Subject: Small reticle transfer robot for our loaders

Hello,

We build reticle loaders that lithography machine makers fit inside their steppers. We need a small robot that draws a 6 inch reticle out of a cassette in a straight line, swings it round and slides it into the next station. The stations do the lifting. We expect to take 150 a year.

The reticle is to SEMI P1, 152 x 152 x 6.35 mm. It may be touched only from below, within 8 mm of two opposite edges. Allow 0.5 kg of payload. Its centre must reach 320 mm from the swing axis, at stations up to 135° either side. Drawn in, robot and reticle must turn inside a circle of 240 mm radius. We swing at 180°/s when drawn in, and want 0.45 m/s on the straight stroke. Our controller holds the reticle to 2 m/s², and to 6 m/s² in an emergency stop. It must not slip.

The air is clean, so nothing may rub or shed in the open. After a power cut the robot must know its position without moving, since a reticle may be halfway into a station.

The deck gives 110 x 155 mm for the foot, with four M5 bolts on 85 x 125 mm. From deck to the top of the reticle we have 250 mm. Please stay under 5 kg. Amplifiers and controller are ours: 24 V and 5 V, 60 W in all, through a 34-way latching ribbon connector to IEC 60603-13, 1 A a contact, which may stand out 30 mm on one side. Suction of 0.7 bar comes on an M5 fitting and stays on in a stop.

This is a premium product: cleanliness and reliability come before price, but we do look at price. We know you as a precision machining shop with little money for dedicated tools and a few fitters who assemble by hand.

Regards,
Purchasing, reticle loaders

The designer's answer:

**What the reticle allows**

The load is light, but it must not slip. At 180°/s (3.14 rad/s) a reticle centred 127 mm from the axis feels 3.14² × 0.127 = 1.25 m/s², inside the 2 m/s² limit. At full reach it would feel 3.5 m/s², so full swing speed belongs to the folded arm only.

Gravity drives no axis, because all of them stand vertical. The arm therefore needs no brakes. Stretched out, payload and arm put about 3.5 N m of tilt on the column; 0.5 × 9.81 × 0.353 = 1.7 N m of that is payload.

**A straight line without a slide**

| Choice | Options | Decision |
|---|---|---|
| Straight stroke | Linear rail; twin-sided linkage; two links coupled by belts | Belts. A rail needs about 190 mm of open track near the reticle. A twin linkage has two elbows to seal. |
| Motors | One at each joint; two in the column | Two in the column. No wire then crosses a joint. |
| Reduction | Direct drive; strain-wave gearhead and belt | Gearhead and belt. 3.6 N m direct is 56 times what a 32 mm, 0.064 N m motor is rated for. |

Two coaxial shafts leave the column. The outer one turns the lower link, and the inner one holds a 64-tooth pulley inside it. A belt to 32 teeth turns the elbow at twice the shoulder's rate. A second belt, 20 to 40 teeth, turns the wrist back at half the elbow's rate. The fork then keeps its heading on a radius. Turning both shafts together swings the arm.

Both links are 120 mm between joints. With ±70° at the shoulder, the wrist travels 2 × 120 × sin 70° = 226 mm, and the reticle's centre reaches 353 mm. Links of 100 mm would stop at 315 mm. Folded, the reticle's far corner lies √(203² + 76²) = 217 mm out.

**Torque at each axis**

Each driven axis has a 20 W, 24 V servo, a 50:1 gearhead and a 20:40 belt. That is 100:1, so 180°/s (30 rpm) takes 3000 rpm. The host's amplifiers are to limit each shaft to 2 N m, with 3.6 N m at the peak.

| Axis | Needed in a 6 m/s² stop | Available |
|---|---|---|
| Swing, folded | 47 rad/s² × 0.03 kg m² (estimate) = 1.4 N m | 3.6 N m |
| Swing, stretched | 17 rad/s² × 0.12 kg m² (estimate) = 2.0 N m | 3.6 N m |
| Reach | (0.5 + 0.23) kg × 6 × 0.24 m = 1.1 N m, plus the links, still to be worked out; 2.5 N m is left for them | 3.6 N m |

Elbow and wrist have no motor. At the peak, the drive belts pull 3.6 / 0.0191 = 190 N and the lower arm belt 3.6 / 0.0306 = 118 N. A 10 mm AT3 belt bears 240 N. The 8 mm belt in the upper link bears 210 N and sees up to 190 N if the folded arm's fork hits something. That is the thinnest margin among the belts, and it is gone once the wrist is drawn 20 mm past the axis: even a hit at the fork's tip then pulls 190 × 193 / 173 = 212 N. The amplifiers must lower the swing's peak torque there. Pretension and the load on the 20-tooth pulleys' teeth are not in these sums and must be added before release.

**Bearings that fit inside each other**

Every joint has a matched angular-contact pair, back to back, with two spacers ground together to keep the pair's own preload. The inner shaft's pair is 21 mm outside and sits inside the outer shaft. A 30 mm bore for the main pair leaves 4.5 mm of shaft wall between them.

The reach belt pulls below the lower main bearing and loads it with 190 × 33.5 / 21 = 300 N, before belt pretension. The arm's tilt adds 3.5 / 0.021 = 170 N. Bearings of this size are rated in kilonewtons. The elbow pair stands 20 mm apart and the wrist pair 12.5 mm, which the flat upper link allows.

**Filling the column**

The motors stand either side of the shafts, 37.8 mm from the axis. Their frames reach 53.8 mm, against an inner wall at 54.5 mm, which makes the column 120 mm deep. The swing motor ends 2 mm above the base plate, which sets the height. Each motor mount slides in slots, and two jack screws draw its belt taut.

**Holding the glass**

The fork's prongs are 6 mm wide and 5 mm thick. A suction duct runs in their underside. At the ducted section I is about 45 mm⁴. The 1.1 N on each tip bends a steel prong 1.1 × 157³ / (3 × 200,000 × 45) = 0.16 mm, a little more with the pads' pockets counted; aluminium would bend nearly three times as far. So the fork is 420 stainless, hardened and ground.

Four pads stand 0.8 mm proud and touch the reticle from 2.5 to 6.5 mm inside its edges. Their cups cover 138 mm², which at 0.07 N/mm² holds 9.7 N. With friction assumed at 0.24, a 0.5 kg payload slips at (9.7 + 4.9) × 0.24 / 0.5 = 7.0 m/s².

**Keeping the arm's dirt inside**

Rubbing seals would shed, so stepped gaps of 0.3 mm surround the shoulder collar, elbow hub and wrist hub. Suction passes through the inner shaft and both joint posts. Three bought swivels and an O-ring stem take the turning, so the 3 mm tubes never twist. All wiring stays in the column: a junction board joins motors, encoders and two swing-limit sensors to the ribbon header. Motor phases use two contacts each for their 2 A peak. Each contact carries 0.6 A at rated load; the peak takes the whole 1 A allowed, so how evenly a pair shares it must be measured.

**Pieces at 150 a year**

| Pieces | Material | Process and what it asks |
|---|---|---|
| Base, top and drive plates, mounts, links, crossbar | 6061-T6 | Milled; pockets open up or down, with 5.5 mm corners in the links |
| Bearing housing, collar, labyrinth ring, idler rollers | 6061-T6 | Turned |
| Column | 6063-T6 | Extruded, then milled; constant section |
| Covers | 5052-H32 | Laser cut; flat |
| Shafts, posts, elbow hub, nuts, clamp rings, spacers | 303 stainless | Turned; related seats in one chucking where possible |
| Pulleys, wrist hub | 7075-T6 | Turned from bought toothed bar, hard anodised; steps turned below the tooth roots take the bonded flanges |
| Pulley flanges, board bracket | 304 stainless | Laser cut; the bracket is bent |
| Fork | 420 stainless | Cut, milled soft, hardened, ground |
| Pads | PPSU | Turned or milled, bonded face down on a surface plate |

Moulds and castings would not pay. Apart from jigs and spanners, the column's die is the one dedicated tool.

**Assembly and service**

The spindle, top plate and drives are built first, then the column slides over them from below. Loops in the leads let the base hang 60 mm below while it is plugged in. The lower link, upper link and hand follow from above. Slots in the crossbar aim the fork by ±4.5°. Service covers allow inspection; changing a drive belt or motor is bench work.

**Check against the brief**

| Target | Verdict |
|---|---|
| Reach 320 mm | Met: 353 mm |
| Stations at ±135° | Met: ±150°, bumper at 156° |
| 240 mm turning circle | Met: 217 mm |
| 250 mm height | Met: 224 mm with reticle |
| Foot 110 x 155 mm, M5 bolts | Met: 100 x 140 mm, bolts on 85 x 125 mm |
| Connector: 34 ways, 30 mm out | Met: 21 mm, without the host's plug and cable |
| M5 suction fitting | Met: flush port in the column |
| Under 5 kg | 4.2 kg estimated; to be weighed |
| 0.5 kg without slipping at 6 m/s² | To be tested; rests on the friction assumed |
| 180°/s drawn in | Met at 3000 rpm |
| 0.45 m/s stroke | Met only within 107 mm of the folded position, where it peaks at 0.24 m × 2.09 rad/s = 0.50 m/s; missed beyond, down to 0.17 m/s at full reach. The controller must allow the reach 135°/s (2250 rpm) instead of 120. A reticle bound for 320 mm starts to slow 0.45² / (2 × 2) = 0.051 m before it, with the wrist 142 mm out, and there 135°/s gives 2.36 × √(0.24² − 0.142²) = 0.46 m/s; the reach bumper has to be worked out for that speed before release |
| 24 V and 5 V, 60 W | Met at rated load: 2 × 1.2 A × 24 V = 58 W, plus about 2 W for encoders and sensors. Missed in short peaks: up to 2 × 2 A × 24 V = 96 W. The host's amplifiers must cap what both motors draw together at 58 W, which may lengthen starts that load both |
| Position known at power-up | Met: absolute encoders on both motors |
| Touch within 8 mm of the edges | Met: 6.5 mm |
| Clean air | To be tested by particle count |
| 150 a year, price | Processes suit it; not costed |
| Reliability | Not shown: the lives of gearheads, belts and bearings must be worked out from the yearly number of moves, which the buyer has yet to give |

The model still lacks four changes named above: the reach speed of 135°/s, a reach bumper worked out for it, the 58 W cap on what both motors draw together, and the lower swing torque with the wrist past the axis.

Weak spots still open:
- Full swing and full reach speed in the same direction would need 5000 rpm from the reach motor, or 5250 rpm with the reach at 135°/s, so the controller must not combine them.
- The swing bumper has no sum behind it. At full speed it must take 0.5 × 0.03 × 3.14² = 0.15 J from the folded arm and 0.59 J from a stretched one; sleeve and pin have to be sized for both.
- No fence backs up the suction cups. Without suction, friction holds only 9.81 × 0.24 = 2.4 m/s², so a 6 m/s² stop would shift the reticle. We must ask the buyer to monitor the suction and bar moves without it.
- The encoders sit on the motors and cannot see belt stretch, so repeatability must be measured.
- PPSU insulates, so the pads give the reticle no path to earth; a dissipative grade must be tested.
- A year's columns use only 19 m of extrusion, so one order will last for years.

design.py (build123d, millimetres) builds the pieces and their assembly, and ends with product, the parts list, where each made piece names the folder of its shop programs. Its other words: bodies: what moves as one, the first standing still; joins: how the copies of a body hold; joints: a tree, each at 0 in the pose drawn; couples: gears, screws, belts and cables; cables: drawn only; order: each copy with the way it comes from, and how far; show: about six seconds of the product at work; stands: false if it is held, hung or bolted down; mounted: what a wall, door or bench holds; tube: a soft hose that may be pinched shut; part_of: the larger machine; carries: the load of its use; yearly: how many are made in a year; spec: the ratings, loads, sizes and flows of such a product; drives: what moves each axis; tools: tool points with their payload; unit: two parts of one bought reducer or screw; tolerances: datums, sizes and fits that matter, by piece. Part 1 of 3:

FILE: design.py
"""Reticle transfer robot: two coaxial drives in a column, a belt-coupled two-link arm and a vacuum fork."""
from itertools import accumulate
from math import acos, asin, atan2, cos, degrees, dist, pi, radians, sin, sqrt, tan
from typing import NamedTuple

from build123d import *


# ---------------------------------------------------------------- axes and pose
LINK = 120  # between joints, both links
POSE_SWING = -2  # from square to the column
POSE_REACH = 3.5  # from folded
SWING_RANGE, REACH_RANGE = 150, 70  # each way
OVERRUN = 4  # from the end of the reach to its hard stop
FIT = 0.04  # comes off a spigot or spacer that slides into its bore
EDGE = 0.3  # lead-in on turned edges and seats
SEAM = 0.25  # round a flush cover

# ---------------------------------------------------------------- base and column
WIDTH, BASE_DEPTH, BASE_T, BASE_CORNER = 100, 140, 8, 5
BOLT_X, BOLT_Y = 42.5, 62.5  # four M5 bolts into the host
JACK_X, JACK_Y = 34, 63  # M5 levelling screws
COLUMN_DEPTH, COLUMN_H, COLUMN_CORNER = 120, 124, 25
SIDE_WALL, END_WALL = 9, 5.5  # the corner walls are as thick as the sides
TAIL_RELIEF, TAIL_RELIEF_W = 2, 44  # keeps the wall off the board's solder tails
TOP_SCREW_X, TOP_SCREW_Y = 44, 27  # clear of the folded lower link
BASE_RECESS, TOP_RECESS = (8, 4.5), (6, 3.5)  # counterbores
COLUMN_DOWELS = [(WIDTH / 2 - SIDE_WALL / 2, y) for y in (-22, 22)]
TOP_T, TOP_BEVEL = 8, 2
SPIGOT_H, SPIGOT_PLAY, LUG_W, LUG_FILLET = 5, 0.2, 12, 3
LUG_NOTCH = (LUG_W + 2 * LUG_FILLET, SPIGOT_H + SPIGOT_PLAY)
PANEL_W, PANEL_H, PANEL_T, PANEL_R = 48, 128, 2.5, 5  # service covers
PANEL_SCREW, PANEL_RECESS = 4, (6, 1.5)
WINDOW_W, WINDOW_H, WINDOW_R = 36, 96, 6
Z_SEAM = BASE_T + COLUMN_H
Z_SPIGOT = Z_SEAM - SPIGOT_H
Z_TOP = Z_SEAM + TOP_T

# ---------------------------------------------------------------- links
SHOULDER_R, ELBOW_R = 40, 25
LOWER_H, UPPER_H, LINK_EDGE = 31, 29, 0.5
COVER_T, COVER_RIM = 1.5, 1.2
Z_LOWER = Z_TOP + 2
Z_UPPER = Z_LOWER + LOWER_H + 3
Z_HAND = Z_UPPER + UPPER_H + 1

# ---------------------------------------------------------------- bearings (bore, outside, width)
MAIN_BORE, MAIN_OD, MAIN_W = MAIN_BEARING = (30, 42, 7)  # 71806
JOINT_BORE, JOINT_OD, JOINT_W = JOINT_BEARING = (12, 21, 5)  # 71801
IDLER_BORE, IDLER_OD, IDLER_W = IDLER_BEARING = (8, 16, 5)  # 688
# Matched pairs, back to back. The two spacers of a pair are ground together, so clamping both stacks gives the pair its own light preload.
MAIN_SPACER, JOINT_SPACER, ELBOW_SPACER = 14, 7.5, 15
CLAMP_GAP = 0.4  # leaves a screw's or nut's pull to the stack that it clamps
MAIN_INNER_LAND, MAIN_OUTER_LAND = 33.5, 38
JOINT_INNER_LAND, JOINT_OUTER_LAND = 14, 18.6
MAIN_STACK, JOINT_STACK, ELBOW_STACK = 2 * MAIN_W + MAIN_SPACER, 2 * JOINT_W + JOINT_SPACER, 2 * JOINT_W + ELBOW_SPACER
LIP = 1  # under the outer rings of a joint
NUT_D, NUT_H, SPANNER_SLOT = 17.5, 3.5, (2, 1)  # the lock nut clamps the inner rings
RING_H, RING_THREAD, MAIN_RING_THREAD = 3, 22, 43  # the clamp ring clamps the outer rings
RELIEF_W, RING_RELIEF_W = 1.3, 1.5
LABYRINTH = 0.3  # the stepped gap round each hub, between a belt's room and the clean air

# ---------------------------------------------------------------- AT3 belts and their pulleys
PITCH, BELT_BACK, CORD = 3, 0.8, 0.205
GROOVE_DEPTH, GROOVE_MOUTH, GROOVE_ROOT = 1.1, 2.55, 1.55  # the AT3 groove, 50 degrees between its flanks
BELT_W, WRIST_BELT_W = 10, 8  # they bear 240 and 210 N; the peak torque pulls 190
TRACK, WRIST_TRACK = BELT_W + 1, WRIST_BELT_W + 1
BIG_TEETH, SMALL_TEETH, SHOULDER_TEETH, ELBOW_TEETH = 40, 20, 64, 32
BIG_D, SMALL_D, SHOULDER_D, ELBOW_D = (teeth * PITCH / pi - 2 * CORD for teeth in (BIG_TEETH, SMALL_TEETH, SHOULDER_TEETH, ELBOW_TEETH))
SMALL_W, PULLEY_BORE, PULLEY_SEAT = 12, 10, 9.98
SMALL_DISH, NUT_BOSS = (13.5, 1.8), (13, 2)  # the teeth run on past the shaft's end, round the washer or the nut's boss
KEY, KEY_FLOOR, KEYWAY = 3, 3.2, 6.4  # DIN 6885; from the axis to the floors in shaft and hub
SWING_KEY, SHOULDER_KEY, SMALL_KEY = 16, 10, 8
PULLEY_THREAD, PULLEY_NUT_D, PULLEY_NUT_H, PULLEY_NUT_PINS = 9, 22, 3, 8.5
WASHER = (4.3, 12, 1.6)  # DIN 7349, over a pinion
PULLEY_STEP, FLANGE_D, SHOULDER_STEP, SHOULDER_FLANGE_D, FLANGE_T, FLANGE_PLAY = 33.5, 40.5, 56, 64, 1, 0.15
MOTOR_Y = 37.8  # centres of a 168 mm belt
LOWER_IDLER, UPPER_IDLER = (70, 8.5), (80, 6.8)  # from the large pulley, for belts of 396 and 336 mm
ECCENTRIC, ECCENTRIC_FLATS, ECCENTRIC_HEAD = 1.5, 9, 2  # changes a belt's path by 1 mm each way
ROLLER_D, ROLLER_W, IDLER_LAND, IDLER_OUTER_LAND, IDLER_RISE = 20, 12, 10.2, 14, 4
DOWEL, STOP_PIN, STOP_PIN_L, BUMPER = 3, 4, 20, (10, 12)

# ---------------------------------------------------------------- spindle
COLLAR_D, COLLAR_STEP = 35, 1.9
Z_MAIN = Z_TOP - RING_H - MAIN_STACK  # under the lower main bearing
HOUSING_D, HOUSING_FLANGE, HOUSING_SCREW_R, HOUSING_LIP = 48, (66, 4), 28.5, 2
Z_HOUSING = Z_MAIN - HOUSING_LIP
Z_OUTER = Z_MAIN - 3
Z_FLANGE = Z_LOWER
SHAFT_FLANGE_D, SHAFT_FLANGE_T, SHAFT_BORE = 62, 5, 15
SHAFT_SCREW_R, SHAFT_SCREW_ANGLES, REACH_SCREW_R = 26, range(30, 360, 60), 12
Z_FLANGE_TOP = Z_FLANGE + SHAFT_FLANGE_T
Z_SHOULDER_PULLEY = Z_FLANGE_TOP  # it stands on the lock nut
Z_SHOULDER_STACK = Z_SHOULDER_PULLEY - NUT_H - JOINT_STACK
SHOULDER_HUB_H, SHOULDER_DISH = 4, (23, 2.5)
Z_LOWER_BELT = Z_SHOULDER_PULLEY + SHOULDER_HUB_H + FLANGE_T + TRACK / 2
Z_SHOULDER_NUT = Z_LOWER_BELT + TRACK / 2 - SHOULDER_DISH[1]
FLANGED_W, SWING_DISH = TRACK + 2 * FLANGE_T, (31, 2)
Z_REACH_PULLEY = Z_HOUSING - 0.5 - FLANGED_W
Z_SWING_PULLEY = Z_REACH_PULLEY - 0.5 - FLANGED_W
Z_SWING_SHOULDER = Z_SWING_PULLEY + FLANGED_W - SWING_DISH[1]
Z_DRIVE_BELTS = [Z_SWING_PULLEY + FLANGED_W / 2, Z_REACH_PULLEY + FLANGED_W / 2]
STOP_HUB, STOP_LUG, STOP_LUG_W, STOP_ARM_H, STOP_FILLET = 20, 20, 4, 8.5, 3.5
SWING_STOP_R, REACH_STOP_R, STOP_PLAY = 17, 20, 0.5  # the swing's lug meets its bumper at 156 degrees
Z_STOP_ARM = Z_SWING_PULLEY - STOP_ARM_H

# ---------------------------------------------------------------- drives and sensors
STANDOFF_H, STANDOFF_X, STANDOFF_Y = 60, 31, 23
PLATE_W, PLATE_DEPTH, PLATE_CORNER, PLATE_T, PLATE_WAIST = 76, 80, 8, 6, 36
Z_PLATE_TOP = Z_SPIGOT - STANDOFF_H
Z_PLATE = Z_PLATE_TOP - PLATE_T
FRAME, FRAME_HOLES, FRONT_HOLES = 32, 26, 24  # motor and gearhead
GEARHEAD_H, GEARHEAD_PILOT, GEARHEAD_RATIO, OUTPUT_D = 24, 22, 50, 14
MOTOR_H, MOTOR_D, MOTOR_FLANGE, MOTOR_PILOT, MOTOR_SHAFT, ENCODER_H = 42, 30, 3, 20, 5, 12
MOUNT_W, MOUNT_WAY, MOUNT_WEB, MOUNT_CORNER, MOUNT_LIP = 50, 33, 4, 8, 4.5
MOUNT_SCREW_X, MOUNT_SCREW_Y = 21, (3, 12.5)  # from the motor's axis, toward the column's
SLACK, TAKE_UP = 1, 0.5  # a mount's travel, in to fit its belt and out to tension it
PINION_RISE = MOUNT_WEB + 0.5
Z_GEARHEADS = [z - SMALL_W / 2 - PINION_RISE for z in Z_DRIVE_BELTS]  # each stands close under its own belt
FLAG_SEAT, FLAG_HUB, FLAG_H, VANE_R, VANE_T, VANE_ANGLE = 7.5, 15.5, 7, 20, 2, 16
SENSOR_R, SENSOR_HOLES, SENSOR_W, SENSOR_BACK, SENSOR_H = 24, 9, 13, 6, 12
SWING_LIMIT = SWING_RANGE + 1  # the vane stays in the sensor from here to beyond the hard stop
SENSOR_ANGLES = [side * (180 - SWING_LIMIT - VANE_ANGLE / 2) for side in (-1, 1)]
Z_SENSOR = Z_PLATE - SENSOR_H
Z_INNER = Z_SENSOR + (SENSOR_H + VANE_T) / 2 - FLAG_H

# ---------------------------------------------------------------- vacuum: through the inner shaft and both posts, with a swivel at each joint
TUBE_D, TUBE_BORE, BARB_D, SHAFT_PASSAGE, PORT_THREAD, PORT_DEPTH = 3, 2, 2.4, 4, 5, 5.5
SWIVEL_H, SWIVEL_D, SWIVEL_PORT, SWIVEL_NOSE = 7.2, 8, 4.4, 10
FITTING_THREAD, INLET_BODY, NIPPLE_BODY, BARB = 3.5, 3.2, 1.8, 4.5
INLET_Z = Z_INNER - SWIVEL_PORT  # flush M5 port for the host
CLIP_L, CLIP_RISE, CLIP_X = 8, 3.6, 16
STEM_D, STEM_BORE, STEM_PASSAGE, STEM_L, STEM_COLLAR = 5, 5.2, 1.6, 13, (6.5, 0.5)  # the wrist's swivel
STEM_SEAL_Z, STEM_GROOVE = 2.7, (3.6, 1.4)

# ---------------------------------------------------------------- junction board and header
HEADER_L, HEADER_H, HEADER_Z = 64, 8, 14.7  # IEC 60603-13 latch header, 34 ways at 2.54
HEADER_WALL, HEADER_END, HEADER_LEVER = 17.5, 21, 32  # heights above the board
NOTCH_W, NOTCH_H = HEADER_L + 1, HEADER_Z + HEADER_H / 2 + 0.5 - BASE_T
BOARD_W, BOARD_H, BOARD_T, BOARD_X, BOARD_Z = 64, 48, 1.6, -39, 9.5
BOARD_HOLES = [(x, y) for x in (-27.5, 27.5) for y in (15, 43)]
SOCKETS = {  # ways, pitch, width, height, places on the board
    "Encoder": (6, 2, 4.5, 6, [(-11, 16), (11, 16)]),
    "Motor": (4, 2.5, 5.8, 7, [(-9, 28), (9, 28)]),
    "Sensor": (3, 2, 4.5, 6, [(-16, 42), (16, 42)]),
}
PLUG_PROUD = 2.5
LOOP_X = 22  # the leads run out to here and back, so that the base comes down 60 with them plugged in
BRACKET_T, BRACKET_BEND, BRACKET_ARM, BRACKET_H, BRACKET_FOOT = 3, 3, 8, 48, (9, 19)
BRACKET_W = 2 * BOARD_HOLES[-1][0] + BRACKET_ARM
BRACKET_X = BOARD_X + BOARD_T
BRACKET_SCREWS = [(sum(BRACKET_FOOT) / 2, y) for y in (-22, 22)]

# ---------------------------------------------------------------- elbow and wrist
HUB_D = 40  # the steel hub between the links
HUB_BODY, HUB_SLEEVE, HUB_SUNK, HUB_RECESS, HUB_SCREW_R = 33.4, 24, 2, 4.5, 15.5
SLEEVE_PRESS, PRESS_BAND, SLEEVE_RELIEF = 0.05, 4, 0.5  # the elbow pulley grips the hub only above the lower bearing
ELBOW_FOOT, WRIST_FOOT, FOOT_T = 46, 40, 5  # of the posts
POST_SCREW_R, POST_SCREW_ANGLES = 19.6, (35, 90, -90, -35)
Z_ELBOW_PULLEY = Z_UPPER + HUB_RECESS  # the fixed one, on the lock nut
Z_ELBOW_STACK = Z_ELBOW_PULLEY - NUT_H - ELBOW_STACK
Z_HUB = Z_ELBOW_STACK - LIP
Z_ELBOW_POST = Z_HUB - 0.5 - FOOT_T
Z_ELBOW_NUT = Z_ELBOW_PULLEY + SMALL_W
Z_UPPER_BELT = Z_ELBOW_NUT + NUT_BOSS[1] - WRIST_TRACK / 2
WRIST_PILOT, WRIST_SCREW_R, WRIST_POST_SCREW_R, WRIST_BODY = 1, 14, 15, 35.5
WRIST_AIM, AIM_RECESS = 180 / BIG_TEETH, (5.2, 2)  # the crossbar's slots span one tooth of the wrist hub
Z_WRIST_STACK = Z_UPPER_BELT - WRIST_TRACK / 2
Z_WRIST_HUB = Z_WRIST_STACK - LIP
Z_WRIST_POST = Z_WRIST_HUB - 0.5 - FOOT_T
BAFFLE_H, BAFFLE_STEP = 4.5, 1.9  # the labyrinth ring under the wrist cover
LAP_STRIP = (8, 34, 0.5)  # under the seam between the upper link's covers
Z_BAFFLE = Z_UPPER + UPPER_H - COVER_T - BAFFLE_H

# ---------------------------------------------------------------- rooms in the links, from their undersides
LOWER_WALL, UPPER_WALL, POCKET_R = 4, 3, 5.5
SHOULDER_ROOM_R, ELBOW_ROOM_R, PULLEY_WAY = 33, HUB_BODY / 2 + LABYRINTH, 20
SHOULDER_ROOM_END, BELT_ROOM_START = 46, 34  # one is milled from above, the other from below; the belt passes where they meet
SHOULDER_FLOOR = SHAFT_FLANGE_T + SHOULDER_HUB_H - 0.5
LOWER_BAYS, LOWER_SKIN = ((42, 62), (81, 98)), 3
LOWER_IDLER_SEAT = Z_LOWER_BELT + IDLER_W / 2 + IDLER_RISE - Z_LOWER
CAP_END, CAP_SCREW_R, CAP_SCREW_ANGLE, CAP_END_SCREW = 50, 35.5, 130, (38, 31)  # over the shoulder pulley; free when the arm is stretched
UPPER_IDLER_SEAT = Z_UPPER_BELT - IDLER_W / 2 - IDLER_RISE - Z_UPPER
HUB_FLOOR, HUB_FLOOR_END, UPPER_BAY, CHANNEL_W = 8, 24, (50, 97), 7
UPPER_FLOOR = Z_WRIST_POST - Z_UPPER
COVER_SPLIT, SPLIT_SCREW_Y, SPLIT_SCREW_PITCH, END_SCREW, BOSS_R = 75, 20.5, 10, 14.5, 3.2  # the longer cover comes off with the hand in place
LIFT_X = 64  # a cover's own screw, turned into its tapped hole here, lifts it
END_SCREWS = [(-END_SCREW, side * END_SCREW) for side in (1, -1)]
UPPER_COVER_SCREWS = [*END_SCREWS, *((COVER_SPLIT - SPLIT_SCREW_PITCH / 2, side * SPLIT_SCREW_Y) for side in (1, -1))]
WRIST_COVER_SCREWS = [(COVER_SPLIT + SPLIT_SCREW_PITCH / 2, side * SPLIT_SCREW_Y) for side in (1, -1)]

# ---------------------------------------------------------------- covers under the lower link
ROOT_COVER_SCREWS, LOWER_COVER_SCREWS = ([(x, y), (x, -y)] for x, y in ((28, 25), (75.5, 25.5)))
ROOT_COVER_START, LOWER_SPLIT = 18, 58  # the outer cover drops clear and slides out past the column

# ---------------------------------------------------------------- hand, from the wrist axis; the fork points to -x
BAR_BACK, BAR_W, BAR_T = -23, 9.5, 6
FORK_SPAN = 149  # 1 under 150, to go into the soft jaws
TONGUE_W, TONGUE_FILLET = 40, 5.5
FORK_L, FORK_T, FORK_BACK_W, PRONG_W, FORK_FILLET = 170, 5, 10, 6, 8
Z_FORK = Z_HAND + BAR_T
PRONG_Y = (FORK_SPAN - PRONG_W) / 2
PAD_W, PAD_T, PAD_PROUD, PAD_CUP = 4, 1.8, 0.8, (2.4, 0.4)
TIP_PAD_X, ROOT_PAD_X, ROOT_PAD_L = BAR_BACK - FORK_L + 3, -76.5, 29
RETICLE_X = -127  # centre of a 152 mm SEMI P1 reticle
FORK_SCREW_X, FORK_SCREW_Y, FORK_DOWEL_Y = -26.3, (-66, -14, 14, 66), (-40, 40)
PORT_X, PORT_D, PASSAGE_D, PASSAGE_Z, SEAL_SEAT = -27.5, 2, 3, 3.2, (4.6, 0.6)
DUCT_X, DUCT_BEND, DUCT_W, DUCT_DEPTH = -30.3, 10, 1.6, 1.9
LID_W, LID_T, LID_PAD, LID_PLAY, PAD_HOLE = 3.6, 0.5, 6.4, 0.15, 1.2
LID_SEAT = 0.7  # with its glue and paint the lid stays under the ground face

UP, DOWN = (0, 0, 1), (0, 0, -1)
FLOOR = (Align.CENTER, Align.CENTER, Align.MIN)
PITCHES = {2: 0.4, 2.5: 0.45, 3: 0.5, 4: 0.7, 5: 0.8}
FINE_PITCHES = {PULLEY_THREAD: 0.75, JOINT_BORE: 0.75, RING_THREAD: 0.5, MAIN_RING_THREAD: 0.5}
PRESS = {DOWEL: 0.02, STOP_PIN: 0.03}
CLEARANCE = {2: 2.4, 2.5: 2.9, 3: 3.4, 4: 4.5, 5: 5.5}


# ================================================================ features
class Drilling(NamedTuple):
    """A hole: its mouth, its way in, and what the tools leave."""

    at: tuple
    along: tuple
    d: float
    depth: float
    through: bool = False
    tap: float = 0
    tap_depth: float = 0
    reamed: bool = False
    sink: float = 0
    recess: tuple = ()
    flat: bool = False

    @property
    def drill_d(self):
        return round(self.d - 0.2, 1) if self.reamed else self.d


def tapped(spots, z, along, size, depth, through=False):
    pitch = PITCHES[size]
    return [Drilling((x, y, z), along, round(size - pitch, 2), depth if through else depth + 3 * pitch, through, size, depth) for x, y in spots]


def clear(spots, z, along, size, depth, sunk=False, recess=()):
    return [Drilling((x, y, z), along, CLEARANCE[size], depth, True, sink=round(2.24 * size + 0.04, 2) * sunk, recess=recess) for x, y in spots]


def dowelled(spots, z, along, depth, through=False, d=DOWEL, tight=False):
    """Reamed holes; a tight one is the one that its pin is pressed into."""
    return [Drilling((x, y, z), along, d - PRESS[d] if tight else d, depth, through, reamed=True, sink=d + 2 * EDGE) for x, y in spots]


def polar(radius, *angles, centre=(0, 0)):
    return [(centre[0] + radius * cos(radians(a)), centre[1] + radius * sin(radians(a))) for a in angles]


def corners(x, y):
    return [(x, y), (-x, y), (-x, -y), (x, -y)]


DIAGONALS, SQUARE = (45, 135, 225, 315), (0, 90, 180, 270)


def drill(holes):
    """Cuts the holes out of the part that is being built."""
    for hole in holes:
        bore = hole.drill_d
        bottom = hole.depth + (0.6 if hole.reamed and not hole.through else 0)
        rim = [(0, -1)]
        if hole.recess:
            rim += [(hole.recess[0] / 2, -1), (hole.recess[0] / 2, hole.recess[1]), (hole.d / 2, hole.recess[1])]
        elif hole.sink:
            rim += [(hole.sink / 2, -1), (hole.sink / 2, 0), (hole.d / 2, (hole.sink - hole.d) / 2)]
        else:
            rim += [((hole.tap or hole.d) / 2, -1)]
        if hole.through:
            rim += [((hole.tap or hole.d) / 2, bottom + 0.01), (0, bottom + 0.01)]
        else:
            if hole.tap or hole.reamed:
                finished = hole.tap_depth or hole.depth
                rim += [((hole.tap or hole.d) / 2, finished), (bore / 2, finished)]
            rim += [(bore / 2, bottom), (0, bottom + (0 if hole.flat else bore / 2 * tan(radians(20))))]
        rim[:2] = [(0, 0), (rim[1][0], 0)]
        rim = [p for p, q in zip(rim, [None, *rim]) if p != q]
        section = Face(Wire.make_polygon([(r, 0, z) for r, z in rim]))
        add(Plane(hole.at, z_dir=hole.along) * Solid.revolve(section, 360, Axis.Z), mode=Mode.SUBTRACT)


class Thread(float):
    """The major diameter of a step with a fine thread."""


class Relief(float):
    """The diameter of a square groove, at a thread's end or for a seal."""


def contour(steps, bore=False, edge=EDGE):
    """Radius and height along (diameter, length) steps, with a lead-in on each edge that stands out."""
    points, z, out = [], 0, -1 if bore else 1

    def lead_in(d, length, other):
        rise = out * (d - other) / 2
        if rise <= 1.5 * edge or isinstance(other, Relief):
            return 0
        return min(rise if rise < 2 * edge else edge, 0.4 * length)

    for k, (d, length) in enumerate(steps):
        first, last = (lead_in(d, length, steps[i][0] if 0 <= i < len(steps) else d - 9 * out) for i in (k - 1, k + 1))
        points += [(d / 2 - out * first, z), (d / 2, z + first), (d / 2, z + length - last), (d / 2 - out * last, z + length)]
        z += length
    return [p for p, q in zip(points, [None, *points]) if q is None or dist(p, q) > 1e-6]


class Turned(NamedTuple):
    """A round piece: steps of its outside and of its bore, from the bottom up."""

    outside: list
    inside: list = []
    edge: float = EDGE

    @property
    def height(self):
        return sum(length for _, length in self.outside)

    def section(self):
        bore = contour(self.inside, True, self.edge) if self.inside else [(0, 0), (0, self.height)]
        return Face(Wire.make_polygon([(r, 0, z) for r, z in contour(self.outside, False, self.edge) + bore[::-1]]))


def stepped(z, *levels):
    """(diameter, length) steps from (diameter, height of its upper end), starting at z."""
    return [(d, top - below) for (d, top), below in zip(levels, [z, *(top for _, top in levels)])]


def journal(stack):
    """Steps of a shaft from its shoulder up: the seat of a bearing pair, a relief, and the lock nut's thread."""
    return [(JOINT_BORE, stack + 0.5 - RELIEF_W), (Relief(JOINT_BORE - 1.2), RELIEF_W), (Thread(JOINT_BORE), NUT_H - 0.5 - CLAMP_GAP)]


def pulley_seat(length, thread=PULLEY_NUT_H):
    """Steps of a shaft toward its end: the seat of what the pulley nut clamps, a relief, and that nut's thread."""
    return [(PULLEY_SEAT, length - RELIEF_W), (Relief(PULLEY_THREAD - 1.1), RELIEF_W), (Thread(PULLEY_THREAD), thread)]


def ring_seat(outside, stack, thread, above):
    """Steps of a bore from its lip up: the seat of a bearing pair, a relief, and the clamp ring's thread."""
    return [(outside, stack + 0.5 - RING_RELIEF_W), (Relief(thread + 0.2), RING_RELIEF_W), (Thread(thread), above - 0.5)]


def groove(tip_d):
    """Corners of the belt's groove that lies on +x."""
    tip, root = sqrt(tip_d**2 - GROOVE_MOUTH**2) / 2, tip_d / 2 - GROOVE_DEPTH
    return [(tip, -GROOVE_MOUTH / 2), (root, -GROOVE_ROOT / 2), (root, GROOVE_ROOT / 2), (tip, GROOVE_MOUTH / 2)]


def grooves(tip_d, teeth):
    """A tooth stands on +x, over the keyway."""
    flanks = groove(tip_d)
    with BuildSketch() as sketch:
        with PolarLocations(0, teeth, 180 / teeth):
            Polygon(*flanks[::-1], (tip_d / 2 + 0.5, flanks[0][1]), (tip_d / 2 + 0.5, flanks[-1][1]), align=None)
    return sketch.sketch


def keyway():
    with BuildSketch() as sketch:
        Rectangle(KEYWAY, KEY, align=(Align.MIN, Align.CENTER))
    return sketch.sketch


def make_key(length):
    """Lies in the +x side of a shaft, with its middle at z = 0."""
    with BuildPart() as key:
        with BuildSketch(Plane.YZ.offset(KEY_FLOOR)):
            SlotOverall(length, KEY, rotation=90)
        extrude(amount=KEY)
    return key.part


def cut(outline, z0, z1):
    """Takes an outline out of the part that is being built, between two heights."""
    extrude(Pos(0, 0, z0) * outline, amount=z1 - z0, dir=UP, mode=Mode.SUBTRACT)


def seat(x, y, d, mouth, floor):
    """A round seat with a lead-in, cut from its mouth to its floor."""
    way = 1 if floor > mouth else -1
    rim = [(0, mouth), (d / 2 + EDGE, mouth), (d / 2, mouth + way * EDGE), (d / 2, floor), (0, floor)]
    add(Pos(x, y) * Solid.revolve(Face(Wire.make_polygon([(r, 0, z) for r, z in rim])), 360, Axis.Z), mode=Mode.SUBTRACT)


def octagon(width, depth, corner, inset=0):
    x, y, c = width / 2 - inset, depth / 2 - inset, corner - inset * (2 - sqrt(2))
    return [(x, c - y), (x, y - c), (x - c, y), (c - x, y), (-x, y - c), (-x, c - y), (c - x, -y), (x - c, -y)]


def polygon(points):
    with BuildSketch() as sketch:
        Polygon(*points, align=None)
    return sketch.sketch


def oval(r0, r1, length=LINK):
    """Two circles along x and their tangents."""
    a = degrees(acos((r0 - r1) / length))
    near, far = polar(r0, a, 180, -a), polar(r1, -a, 0, a, centre=(length, 0))
    with BuildSketch() as sketch:
        with BuildLine():
            ThreePointArc(*near)
            Line(near[2], far[0])
            ThreePointArc(*far)
            Line(far[2], near[0])
        make_face()
    return sketch.sketch


def sharp_corners(sketch):
    def bends(vertex):
        spot = Vector(vertex)
        ways = [edge % end for edge in sketch.edges() for end in (0, 1) if (edge @ end - spot).length < 1e-4]
        return ways[0].cross(ways[1]).length > 0.05

    return [vertex for vertex in sketch.vertices() if bends(vertex)]


def between(outline, x0, x1, radius=0):
    """The part of an outline between two stations, with its new corners rounded."""
    with BuildSketch() as sketch:
        add(outline)
        with Locations((x0, 0)):
            Rectangle(x1 - x0, LINK, align=(Align.MIN, Align.CENTER), mode=Mode.INTERSECT)
        if radius:
            fillet(sharp_corners(sketch), radius)
    return sketch.sketch


def rim_edges(part, z):
    return part.faces().filter_by(Plane.XY).filter_by_position(Axis.Z, z - 0.01, z + 0.01)[0].outer_wire().edges()


def turned_piece(shape, holes=(), teeth=None, keyed=False, keyseats=(), slotted=False):
    """Revolves a round piece, then cuts its teeth (tip diameter, count), keyway, keyseats (height, length), spanner slot and holes."""
    with BuildPart() as piece:
        revolve(shape.section(), Axis.Z)
        if teeth:
            cut(grooves(*teeth), 0, shape.height)
        if keyed:
            cut(keyway(), 0, shape.height)
        for z, length in keyseats:
            add(Pos(0, 0, z) * make_key(length), mode=Mode.SUBTRACT)
        if slotted:
            with Locations((0, 0, shape.height)):
                Box(LINK, SPANNER_SLOT[0], 2 * SPANNER_SLOT[1], mode=Mode.SUBTRACT)
        drill(holes)
    return piece.part


def sheet_piece(outline, thickness, holes=()):
    with BuildPart() as piece:
        extrude(outline, amount=thickness, dir=UP)
        drill(holes)
    return piece.part


# ================================================================ base and column
CORNER_FACE = ((WIDTH - COLUMN_CORNER) / 2, (COLUMN_DEPTH - COLUMN_CORNER) / 2)  # its middle
COLUMN_SCREWS = corners(*(v - SIDE_WALL / 2 / sqrt(2) for v in CORNER_FACE))
TOP_SCREWS = corners(TOP_SCREW_X, TOP_SCREW_Y)
COLUMN_OUTLINE = octagon(WIDTH, COLUMN_DEPTH, COLUMN_CORNER)
PANEL_Y = COLUMN_DEPTH / 2 - PANEL_T


def column_room(inset=0):
    x, y = WIDTH / 2 - SIDE_WALL, COLUMN_DEPTH / 2 - END_WALL
    return octagon(2 * x, 2 * y, x + y - sum(CORNER_FACE) + SIDE_WALL * sqrt(2), inset)


def column_bore():
    """The room, with the relief behind the board."""
    room, y = column_room(), TAIL_RELIEF_W / 2
    wall = room[4][0]
    return [*room[:5], (wall, y + TAIL_RELIEF), (wall - TAIL_RELIEF, y), (wall - TAIL_RELIEF, -y), (wall, -y - TAIL_RELIEF), *room[5:]]


def panel_screw_holes(z):
    return [Drilling((0, side * PANEL_Y, z), (0, -side, 0), 2.05, END_WALL - PANEL_T, True, 2.5, END_WALL - PANEL_T) for side in (-1, 1)]


BASE_OUTLINE = octagon(WIDTH, BASE_DEPTH, BASE_CORNER)
BASE_HOLES = [
    *clear(corners(BOLT_X, BOLT_Y), BASE_T, DOWN, 5, BASE_T),
    *tapped([*corners(JACK_X, JACK_Y), (0, JACK_Y), (0, -JACK_Y)], BASE_T, DOWN, 5, BASE_T, True),
    *tapped([(BRACKET_X + x, y) for x, y in BRACKET_SCREWS], BASE_T, DOWN, 3, BASE_T, True),
    *dowelled(COLUMN_DOWELS, BASE_T, DOWN, 3, tight=True),
    *clear(COLUMN_SCREWS, 0, UP, 4, BASE_T, recess=BASE_RECESS),
]


def make_base_plate():
    with BuildPart() as plate:
        extrude(polygon(BASE_OUTLINE), amount=BASE_T)
        chamfer(rim_edges(plate, 0) + rim_edges(plate, BASE_T), EDGE)
        drill(BASE_HOLES)
    return plate.part


COLUMN_HOLES = [
    *tapped(COLUMN_SCREWS, 0, UP, 4, 10),
    *tapped(TOP_SCREWS, COLUMN_H, DOWN, 3, 9),
    *dowelled(COLUMN_DOWELS, 0, UP, 3.5),
    *panel_screw_holes(PANEL_SCREW),
    Drilling((WIDTH / 2, 0, INLET_Z - BASE_T), (-1, 0, 0), 4.2, SIDE_WALL, True, 5, SIDE_WALL),
]


def make_column():
    with BuildPart() as column:
        with BuildSketch():
            Polygon(*COLUMN_OUTLINE, align=None)
            Polygon(*column_bore(), align=None, mode=Mode.SUBTRACT)
        extrude(amount=COLUMN_H)
        with Locations((0, PANEL_Y + PANEL_T), (0, -PANEL_Y - PANEL_T)):  # rebates for the service covers
            Box(PANEL_W, 2 * PANEL_T, COLUMN_H, align=FLOOR, mode=Mode.SUBTRACT)
        with BuildSketch(Plane.XZ):
            with Locations((0, COLUMN_H / 2)):
                RectangleRounded(WINDOW_W, WINDOW_H, WINDOW_R)
        extrude(amount=COLUMN_DEPTH, both=True, mode=Mode.SUBTRACT)
        with Locations((0, 0, COLUMN_H - LUG_NOTCH[1])):  # for the top plate's lugs
            Box(LUG_NOTCH[0], COLUMN_DEPTH, LUG_NOTCH[1], align=FLOOR, mode=Mode.SUBTRACT)
        with Locations((-WIDTH / 2, 0)):  # the header stands out here
            Box(2 * SIDE_WALL + 6, NOTCH_W, NOTCH_H, align=FLOOR, mode=Mode.SUBTRACT)
        drill(COLUMN_HOLES)
    return column.part


def top_spigot():
    """Goes down into the column, with a lug behind each service cover."""
    with BuildSketch() as sketch:
        Polygon(*column_room(SPIGOT_PLAY), align=None)
        Rectangle(LUG_W, 2 * PANEL_Y)
        fillet([v for v in sketch.vertices() if abs(v.X) < LUG_W and abs(v.Y) < PANEL_Y - 1], LUG_FILLET)
    return sketch.sketch


def panel_outline(inset=0):
    with BuildSketch() as sketch:
        with Locations((0, PANEL_H / 2)):
            Rectangle(PANEL_W - 2 * inset, PANEL_H - 2 * inset)
        fillet(sketch.vertices().group_by(Axis.Y)[-1], PANEL_R - inset)
    return sketch.sketch


TOP_H = SPIGOT_H + TOP_T
HOUSING_SCREWS = polar(HOUSING_SCREW_R, *SQUARE)
TOP_HOLES = [
    *clear(TOP_SCREWS, TOP_H, DOWN, 3, TOP_T, recess=TOP_RECESS),
    *tapped(HOUSING_SCREWS, 0, UP, 4, 7.5),
    *tapped(corners(STANDOFF_X, STANDOFF_Y), 0, UP, 4, 7.5),
    *[Drilling((0, side * PANEL_Y, SPIGOT_H), (0, -side, 0), 2.05, 7.5, False, 2.5, 6) for side in (-1, 1)],
]


def make_top_plate():
    with BuildPart() as plate:
        extrude(Pos(0, 0, SPIGOT_H) * polygon(COLUMN_OUTLINE), amount=TOP_T)
        chamfer(rim_edges(plate, TOP_H), TOP_BEVEL)
        extrude(top_spigot(), amount=SPIGOT_H)
        for turn in (0, 180):
            extrude(Rot(0, 0, turn) * Plane.XZ.offset(PANEL_Y).location * Pos(0, BASE_T - Z_SPIGOT) * panel_outline(), amount=PANEL_T, mode=Mode.SUBTRACT)
        seat(0, 0, HOUSING_D, 0, TOP_H)
        drill(TOP_HOLES)
    return plate.part


PANEL_HOLES = clear([(0, PANEL_SCREW), (0, PANEL_H - PANEL_SCREW)], PANEL_T, DOWN, 2.5, PANEL_T, recess=PANEL_RECESS)


def make_service_cover():
    with BuildPart() as cover:
        extrude(panel_outline(SEAM), amount=PANEL_T)
        drill(PANEL_HOLES)
    return cover.part


# ================================================================ spindle
HOUSING = Turned(
    stepped(Z_HOUSING, (HOUSING_D, Z_SPIGOT - HOUSING_FLANGE[1]), (HOUSING_FLANGE[0], Z_SPIGOT), (HOUSING_D - FIT, Z_TOP)),
    [(MAIN_OUTER_LAND, HOUSING_LIP), *ring_seat(MAIN_OD, MAIN_STACK, MAIN_RING_THREAD, RING_H)],
)
HOUSING_HOLES = clear(HOUSING_SCREWS, Z_SPIGOT - Z_HOUSING, DOWN, 4, HOUSING_FLANGE[1])
MAIN_OUTER_SPACER = Turned([(MAIN_OD - FIT, MAIN_SPACER)], [(MAIN_OUTER_LAND, MAIN_SPACER)])
MAIN_INNER_SPACER = Turned([(MAIN_INNER_LAND, MAIN_SPACER)], [(MAIN_BORE + FIT, MAIN_SPACER)])
OUTER_SPACER, ELBOW_OUTER_SPACER = (Turned([(JOINT_OD - FIT, h)], [(JOINT_OUTER_LAND, h)], 0.2) for h in (JOINT_SPACER, ELBOW_SPACER))
INNER_SPACER, ELBOW_INNER_SPACER = (Turned([(JOINT_INNER_LAND + 0.5, h)], [(JOINT_BORE + FIT, h)], 0.2) for h in (JOINT_SPACER, ELBOW_SPACER))
COLLAR_H = Z_FLANGE - Z_MAIN - MAIN_STACK
COLLAR = Turned(stepped(0, (MAIN_INNER_LAND, COLLAR_STEP), (COLLAR_D, COLLAR_H)), [(MAIN_BORE + FIT, COLLAR_H)], 0.2)
MAIN_CLAMP_RING = Turned(
    [(Thread(MAIN_RING_THREAD), RING_H)],
    stepped(0, (MAIN_OUTER_LAND, 0.6), (MAIN_INNER_LAND + 2 * LABYRINTH, COLLAR_STEP - LABYRINTH), (COLLAR_D + 2 * LABYRINTH, RING_H)),
    0.2,
)
CLAMP_RING = Turned([(Thread(RING_THREAD), RING_H)], [(JOINT_OUTER_LAND, RING_H)], 0.2)
LOCK_NUT = Turned([(JOINT_INNER_LAND + 0.5, 0.4), (NUT_D, NUT_H - 0.4)], [(Thread(JOINT_BORE), NUT_H)], 0.2)
NUT_RIM = PULLEY_NUT_H - NUT_BOSS[1]
PULLEY_NUT = Turned([NUT_BOSS, (PULLEY_NUT_D, NUT_RIM)], [(Thread(PULLEY_THREAD), PULLEY_NUT_H)], 0.2)
PULLEY_NUT_HOLES = clear(polar(PULLEY_NUT_PINS, 90, -90), PULLEY_NUT_H, DOWN, 2, NUT_RIM)  # for a pin spanner

OUTER_SHAFT = Turned(
    stepped(Z_OUTER, (MAIN_BORE, Z_FLANGE), (SHAFT_FLANGE_D - FIT, Z_FLANGE_TOP)),
    [*stepped(Z_OUTER, (SHAFT_BORE, Z_SHOULDER_STACK - 0.5), (JOINT_OUTER_LAND, Z_SHOULDER_STACK)), *ring_seat(JOINT_OD, JOINT_STACK, RING_THREAD, NUT_H)],
)
SHAFT_SCREWS, REACH_STOP = polar(SHAFT_SCREW_R, *SHAFT_SCREW_ANGLES), polar(REACH_STOP_R, 0)  # the stop's pin also clocks the link
REACH_SCREWS, PULLEY_DOWEL = polar(REACH_SCREW_R, *DIAGONALS), polar(REACH_SCREW_R, 180)
OUTER_SHAFT_HOLES = [
    *tapped(SHAFT_SCREWS, OUTER_SHAFT.height, DOWN, 3, SHAFT_FLANGE_T, True),
    *dowelled(REACH_STOP, OUTER_SHAFT.height, DOWN, SHAFT_FLANGE_T, True, STOP_PIN, tight=True),
    *tapped(REACH_SCREWS, 0, UP, 3, 8.5),
    *dowelled(PULLEY_DOWEL, 0, UP, 4, tight=True),
]

STEADY_SEAT = IDLER_BORE + 0.005  # k6
STEADY_FLOAT = 0.7  # under the steady bearing's outer ring, which slides in the drive plate
Z_STEADY_TOP = Z_PLATE_TOP + STEADY_FLOAT
Z_SWING_NUT = Z_STOP_ARM - PULLEY_NUT_H
INNER_SHAFT_H = Z_SHOULDER_NUT + PULLEY_NUT_H - Z_INNER
INNER_SHAFT = Turned(
    [
        *stepped(Z_INNER, (FLAG_SEAT - 0.02, Z_PLATE), (STEADY_SEAT, Z_STEADY_TOP)),
        *pulley_seat(Z_SWING_SHOULDER - Z_STOP_ARM, Z_STOP_ARM - Z_STEADY_TOP)[::-1],
        (JOINT_INNER_LAND, Z_SHOULDER_STACK - Z_SWING_SHOULDER),
        *journal(JOINT_STACK),
        *pulley_seat(Z_SHOULDER_NUT - Z_SHOULDER_PULLEY + CLAMP_GAP),
    ],
    [(SHAFT_PASSAGE, INNER_SHAFT_H)],
)
INNER_SHAFT_PORTS = [*tapped([(0, 0)], INNER_SHAFT_H, DOWN, PORT_THREAD, PORT_DEPTH), *tapped([(0, 0)], 0, UP, PORT_THREAD, PORT_DEPTH)]
Z_SWING_KEY, Z_SHOULDER_KEY = Z_STOP_ARM + 2 + SWING_KEY / 2, Z_SHOULDER_PULLEY + 1.5 + SHOULDER_KEY / 2
INNER_SHAFT_KEYSEATS = [(Z_SWING_KEY - Z_INNER, SWING_KEY), (Z_SHOULDER_KEY - Z_INNER, SHOULDER_KEY)]


def make_bearing_housing():
    return turned_piece(HOUSING, HOUSING_HOLES)


def make_main_outer_spacer():
    return turned_piece(MAIN_OUTER_SPACER)


def make_main_inner_spacer():
    return turned_piece(MAIN_INNER_SPACER)


def make_main_clamp_ring():
    """Clamps the main bearings' outer rings, and makes a labyrinth with the collar."""
    return turned_piece(MAIN_CLAMP_RING, slotted=True)


def make_collar():
    return turned_piece(COLLAR)


def make_outer_spacer():
    return turned_piece(OUTER_SPACER)


def make_inner_spacer():
    return turned_piece(INNER_SPACER)


def make_elbow_outer_spacer():
    return turned_piece(ELBOW_OUTER_SPACER)


def make_elbow_inner_spacer():
    return turned_piece(ELBOW_INNER_SPACER)


def make_lock_nut():
    return turned_piece(LOCK_NUT, slotted=True)


def make_clamp_ring():
    return turned_piece(CLAMP_RING, slotted=True)


def make_pulley_nut():
    return turned_piece(PULLEY_NUT, PULLEY_NUT_HOLES)


def make_outer_shaft():
    return turned_piece(OUTER_SHAFT, OUTER_SHAFT_HOLES)


def make_inner_shaft():
    return turned_piece(INNER_SHAFT, INNER_SHAFT_PORTS, keyseats=INNER_SHAFT_KEYSEATS)


# ================================================================ pulleys, stops and idlers
BIG, SMALL, SHOULDER, ELBOW_RING = (BIG_D, BIG_TEETH), (SMALL_D, SMALL_TEETH), (SHOULDER_D, SHOULDER_TEETH), (ELBOW_D, ELBOW_TEETH)

REACH_PULLEY = Turned(
    [(PULLEY_STEP, FLANGE_T), (BIG_D, TRACK), (PULLEY_STEP, Z_MAIN - Z_REACH_PULLEY - FLANGE_T - TRACK)],
    stepped(Z_REACH_PULLEY, (SHAFT_BORE, Z_OUTER - CLAMP_GAP), (MAIN_BORE + FIT, Z_MAIN)),
)
REACH_WEB = REACH_PULLEY.inside[0][1]
REACH_PULLEY_HOLES = [*clear(REACH_SCREWS, 0, UP, 3, REACH_WEB), *dowelled(PULLEY_DOWEL, 0, UP, REACH_WEB, True)]
SWING_PULLEY = Turned([(PULLEY_STEP, FLANGE_T), (BIG_D, TRACK), (PULLEY_STEP, FLANGE_T)], [(PULLEY_BORE, FLANGED_W - SWING_DISH[1]), SWING_DISH], 0.2)
SHOULDER_PULLEY = Turned([(NUT_D, SHOULDER_HUB_H), (SHOULDER_STEP, FLANGE_T), (SHOULDER_D, TRACK)], [(PULLEY_BORE, Z_SHOULDER_NUT - Z_SHOULDER_PULLEY), SHOULDER_DISH])
SMALL_PULLEY = Turned([(SMALL_D, SMALL_W + SMALL_DISH[1])], [(PULLEY_BORE, SMALL_W), SMALL_DISH])
ELBOW_PULLEY_H = Z_LOWER_BELT + TRACK / 2 - Z_HUB
ELBOW_PULLEY = Turned([(ELBOW_D, ELBOW_PULLEY_H)], [(HUB_SLEEVE, ELBOW_PULLEY_H)])


def make_reach_pulley():
    return turned_piece(REACH_PULLEY, REACH_PULLEY_HOLES, BIG)


def make_swing_pulley():
    return turned_piece(SWING_PULLEY, teeth=BIG, keyed=True)


def stop_slot():
    """The lower link's bumper runs in it; its middle is where the arm is folded."""
    half = REACH_RANGE + OVERRUN - degrees(STOP_PLAY / REACH_STOP_R)
    with BuildSketch() as sketch:
        with BuildLine():
            middle = CenterArc((0, 0), REACH_STOP_R, -90 - half, 2 * half)
        SlotArc(middle, BUMPER[0] + 2 * STOP_PLAY)
    return sketch.sketch


def make_shoulder_pulley():
    with BuildPart() as pulley:
        add(turned_piece(SHOULDER_PULLEY, teeth=SHOULDER, keyed=True))
        cut(stop_slot(), 0, SHOULDER_PULLEY.height)
    return pulley.part


def make_small_pulley():
    return turned_piece(SMALL_PULLEY, teeth=SMALL, keyed=True)


def make_elbow_pulley():
    return turned_piece(ELBOW_PULLEY, teeth=ELBOW_RING)


def flange_outline(outside, step):
    with BuildSketch() as sketch:
        Circle(outside / 2)
        Circle(step / 2 + FLANGE_PLAY, mode=Mode.SUBTRACT)
    return sketch.sketch


# In the links only the large pulley has a flange, below; the hub's shoulder or the pulley nut guides the belt's upper edge.
def make_pulley_flange():
    return sheet_piece(flange_outline(FLANGE_D, PULLEY_STEP), FLANGE_T)


def make_shoulder_flange():
    return sheet_piece(flange_outline(SHOULDER_FLANGE_D, SHOULDER_STEP), FLANGE_T)


STOP_ARM_HOLES = dowelled([(0, 0)], STOP_ARM_H, DOWN, STOP_ARM_H, True, PULLEY_BORE)


def stop_arm_outline():
    with BuildSketch() as sketch:
        Circle(STOP_HUB / 2)
        Rectangle(STOP_LUG, STOP_LUG_W, align=(Align.MIN, Align.CENTER))
        fillet([v for v in sketch.vertices() if 0 < v.X < STOP_HUB / 2], STOP_FILLET)
    return sketch.sketch


def make_stop_arm():
    with BuildPart() as arm:
        extrude(stop_arm_outline(), amount=STOP_ARM_H)
        drill(STOP_ARM_HOLES)
        cut(keyway(), 0, STOP_ARM_H)
    return arm.part


FLAG_SCREW_Z, FLAG_WALL = (FLAG_H + VANE_T) / 2, (FLAG_HUB - FLAG_SEAT) / 2
FLAG_HOLES = [
    *dowelled([(0, 0)], FLAG_H, DOWN, FLAG_H, True, FLAG_SEAT),
    Drilling((FLAG_HUB / 2, 0, FLAG_SCREW_Z), (-1, 0, 0), 2.5, FLAG_WALL + 0.5, True, 3, FLAG_WALL + 0.5),
]


def flag_outline():
    with BuildSketch() as sketch:
        Polygon((0, 0), *polar(VANE_R, -VANE_ANGLE / 2, VANE_ANGLE / 2), align=None)
        Circle(FLAG_HUB / 2)
        fillet([v for v in sketch.vertices() if 0 < v.X < FLAG_HUB / 2], STOP_FILLET)
    return sketch.sketch

def make_flag():
    """The vane for the swing's two limit sensors, on its own hub under the drive plate."""
    with BuildPart() as flag:
        extrude(flag_outline(), amount=VANE_T, dir=UP)
        Cylinder(FLAG_HUB / 2, FLAG_H, align=FLOOR)
        drill(FLAG_HOLES)
    return flag.part


ROLLER_LIP, ROLLER_SEAT = (ROLLER_W - IDLER_W) / 2, IDLER_OD - 0.01  # a light press; the lip rests on the bearing
IDLER_ROLLER = Turned([(ROLLER_D, ROLLER_W)], [(IDLER_OUTER_LAND, ROLLER_LIP), (ROLLER_SEAT, ROLLER_W - ROLLER_LIP)])
IDLER_SPACER = Turned([(IDLER_LAND, IDLER_RISE)], [(IDLER_BORE + 0.1, IDLER_RISE)], 0.2)
ECCENTRIC_PIN = Turned([(IDLER_BORE, IDLER_RISE + IDLER_W - CLAMP_GAP), (IDLER_LAND, ECCENTRIC_HEAD)], edge=0.2)
ECCENTRIC_HOLES = [Drilling((ECCENTRIC, 0, ECCENTRIC_PIN.height), DOWN, 3.2, ECCENTRIC_PIN.height, True)]
ECCENTRIC_HEXAGON = polar(ECCENTRIC_FLATS / sqrt(3), *range(0, 360, 60))


def make_idler_roller():
    return turned_piece(IDLER_ROLLER)


def make_idler_spacer():
    return turned_piece(IDLER_SPACER)


def make_eccentric():
    """A tube spanner turns its head to tension the belt; a key through the spanner locks the screw."""
    with BuildPart() as pin:
        revolve(ECCENTRIC_PIN.section(), Axis.Z)
        extrude(polygon(ECCENTRIC_HEXAGON), amount=ECCENTRIC_PIN.height, mode=Mode.INTERSECT)
        drill(ECCENTRIC_HOLES)
    return pin.part


# ================================================================ drive plate, motor mounts, board
FRAME_SCREWS, FRONT_SCREWS = (corners(pitch / 2, pitch / 2) for pitch in (FRAME_HOLES, FRONT_HOLES))
MOUNT_SCREWS = [(side * MOUNT_SCREW_X, y) for side in (1, -1) for y in MOUNT_SCREW_Y]
SWING_STOP = polar(SWING_STOP_R, 180)
SENSOR_SCREWS = [spot for angle in SENSOR_ANGLES for spot in polar(SENSOR_HOLES / 2, angle + 90, angle - 90, centre=polar(SENSOR_R, angle)[0])]
PLATE_HOLES = [
    *clear(corners(STANDOFF_X, STANDOFF_Y), PLATE_T, DOWN, 4, PLATE_T),
    *tapped(SENSOR_SCREWS, PLATE_T, DOWN, 2, PLATE_T, True),
    *dowelled(SWING_STOP, PLATE_T, DOWN, PLATE_T, True, STOP_PIN, tight=True),
]


def plate_outline():
    """Each gearhead hangs through a notch."""
    with BuildSketch() as sketch:
        Polygon(*octagon(PLATE_W, PLATE_DEPTH, PLATE_CORNER), align=None)
        with GridLocations(0, PLATE_WAIST + PLATE_DEPTH, 1, 2):
            RectangleRounded(MOUNT_WAY, PLATE_DEPTH, POCKET_R, mode=Mode.SUBTRACT)
    return sketch.sketch


def tension_slots():
    with BuildSketch() as sketch:
        with Locations(*[(x, side * (MOTOR_Y - y + (TAKE_UP - SLACK) / 2)) for x, y in MOUNT_SCREWS for side in (1, -1)]):
            SlotCenterToCenter(SLACK + TAKE_UP, CLEARANCE[3], rotation=90)
    return sketch.sketch


def make_drive_plate():
    with BuildPart() as plate:
        extrude(plate_outline(), amount=PLATE_T)
        cut(tension_slots(), 0, PLATE_T)
        seat(0, 0, IDLER_OD, PLATE_T, PLATE_T - IDLER_W)
        Cylinder(IDLER_OUTER_LAND / 2, PLATE_T, align=FLOOR, mode=Mode.SUBTRACT)
        drill(PLATE_HOLES)
    return plate.part


# A mount stands on the plate with two legs, +y toward the column's axis. A lip on each leg hangs over the plate's end and takes a jack screw.
MOUNT_BACK = MOUNT_CORNER - FRAME / 2
MOUNT_OUTLINE = [(side * x, y) for side in (1, -1) for x, y in ((MOUNT_W / 2 - MOUNT_CORNER, -FRAME / 2), (MOUNT_W / 2, MOUNT_BACK), (MOUNT_W / 2, FRAME / 2))[::side]]
MOUNT_FACES = [z - Z_PLATE for z in Z_GEARHEADS]


def mount_holes(face):
    return [
        *clear(FRONT_SCREWS, face + MOUNT_WEB, DOWN, 3, MOUNT_WEB, sunk=True),
        *tapped(MOUNT_SCREWS, PLATE_T, UP, 3, 7),
        *(Drilling((side * MOUNT_SCREW_X, MOUNT_BACK, PLATE_T / 2), (0, 1, 0), 2.5, MOUNT_LIP, True, 3, MOUNT_LIP) for side in (1, -1)),
    ]


def motor_mount(face):
    with BuildPart() as mount:
        extrude(polygon(MOUNT_OUTLINE), amount=face + MOUNT_WEB, dir=UP)
        Box(MOUNT_WAY, FRAME, face, align=FLOOR, mode=Mode.SUBTRACT)
        with Locations((0, MOUNT_BACK - FRAME / 2)):
            Box(MOUNT_W, FRAME, face, align=FLOOR, mode=Mode.SUBTRACT)
        with Locations((0, MOUNT_BACK + MOUNT_LIP + FRAME / 2)):
            Box(MOUNT_W, FRAME, PLATE_T, align=FLOOR, mode=Mode.SUBTRACT)
        seat(0, 0, GEARHEAD_PILOT, face, face + MOUNT_WEB)
        drill(mount_holes(face))
    return mount.part


def make_swing_mount():
    return motor_mount(MOUNT_FACES[0])


def make_reach_mount():
    return motor_mount(MOUNT_FACES[1])


BRACKET_TAPS = [Drilling((0, x, BOARD_Z - BASE_T + y), (1, 0, 0), 2.5, BRACKET_T, True, 3, BRACKET_T) for x, y in BOARD_HOLES]


def make_board_bracket():
    with BuildPart() as bracket:
        with BuildSketch(Plane.XZ) as side:
            Polygon((0, 0), (BRACKET_FOOT[1], 0), (BRACKET_FOOT[1], BRACKET_T), (BRACKET_T, BRACKET_T), (BRACKET_T, BRACKET_H), (0, BRACKET_H), align=None)
            fillet(side.vertices().sort_by_distance((BRACKET_T, BRACKET_T))[0], BRACKET_BEND)
            fillet(side.vertices().sort_by_distance((0, 0))[0], BRACKET_BEND + BRACKET_T)
        extrude(amount=BRACKET_W / 2, both=True)
        Box(2 * BRACKET_FOOT[0], BRACKET_W - 2 * BRACKET_ARM, BRACKET_H, align=FLOOR, mode=Mode.SUBTRACT)
        drill([*BRACKET_TAPS, *clear(BRACKET_SCREWS, BRACKET_T, DOWN, 3, BRACKET_T)])
    return bracket.part


BOARD_HOLE_D = 3.2


def make_junction_board():
    with BuildPart() as board:
        with BuildSketch():
            Rectangle(BOARD_W, BOARD_H, align=(Align.CENTER, Align.MIN))
            with Locations(*BOARD_HOLES):
                Circle(BOARD_HOLE_D / 2, mode=Mode.SUBTRACT)
        extrude(amount=BOARD_T)
    return board.part


# ================================================================ lower link and elbow
def lower_outline(inset=0):
    return oval(SHOULDER_R - inset, ELBOW_R - inset)


def lower_opening(inset=0):
    """The covers' rebate, from the shaft's flange to the elbow."""
    return between(lower_outline(COVER_RIM + inset), ROOT_COVER_START + inset, 2 * LINK, POCKET_R - inset)


def cap_outline(inset=0):
    return between(lower_outline(COVER_RIM + inset), -LINK, CAP_END - inset, POCKET_R - inset)


def lower_bay(x0, x1):
    lean = asin((SHOULDER_R - ELBOW_R) / LINK)
    y0, y1 = ((SHOULDER_R - LOWER_WALL) / cos(lean) - x * tan(lean) for x in (x0, x1))
    with BuildSketch() as sketch:
        Polygon((x0, -y0), (x1, -y1), (x1, y1), (x0, y0), align=None)
        fillet(sketch.vertices(), POCKET_R)
    return sketch.sketch


def lower_rooms():
    """Outline and heights of the pockets that open downward."""
    with BuildSketch() as bays:
        add([lower_bay(*bay) for bay in LOWER_BAYS])
    with BuildSketch() as belt_room:
        add([between(oval(SHOULDER_ROOM_R, ELBOW_ROOM_R), BELT_ROOM_START, 2 * LINK, POCKET_R), bays.sketch])
    return [(lower_opening(), 0, COVER_T), (belt_room.sketch, COVER_T, LOWER_IDLER_SEAT), (bays.sketch, LOWER_IDLER_SEAT, LOWER_H - LOWER_SKIN)]


def shoulder_rooms():
    """Outline and heights of the pockets that open upward."""
    return [(cap_outline(), CAP_SEAT, LOWER_H), (between(oval(SHOULDER_ROOM_R, ELBOW_ROOM_R), -LINK, SHOULDER_ROOM_END, POCKET_R), SHOULDER_FLOOR, CAP_SEAT)]


POST_SEAT, CAP_SEAT, HUB_WELL = Z_ELBOW_POST + FOOT_T - Z_LOWER, LOWER_H - COVER_T, HUB_D + 2 * LABYRINTH
POST_SCREWS, POST_DOWEL = polar(POST_SCREW_R, *POST_SCREW_ANGLES, centre=(LINK, 0)), polar(POST_SCREW_R, 0, centre=(LINK, 0))
LOWER_IDLER_SCREW = (LOWER_IDLER[0] + ECCENTRIC, LOWER_IDLER[1])
CAP_SCREWS = [(x, side * y) for x, y in (*polar(CAP_SCREW_R, CAP_SCREW_ANGLE), CAP_END_SCREW) for side in (1, -1)]
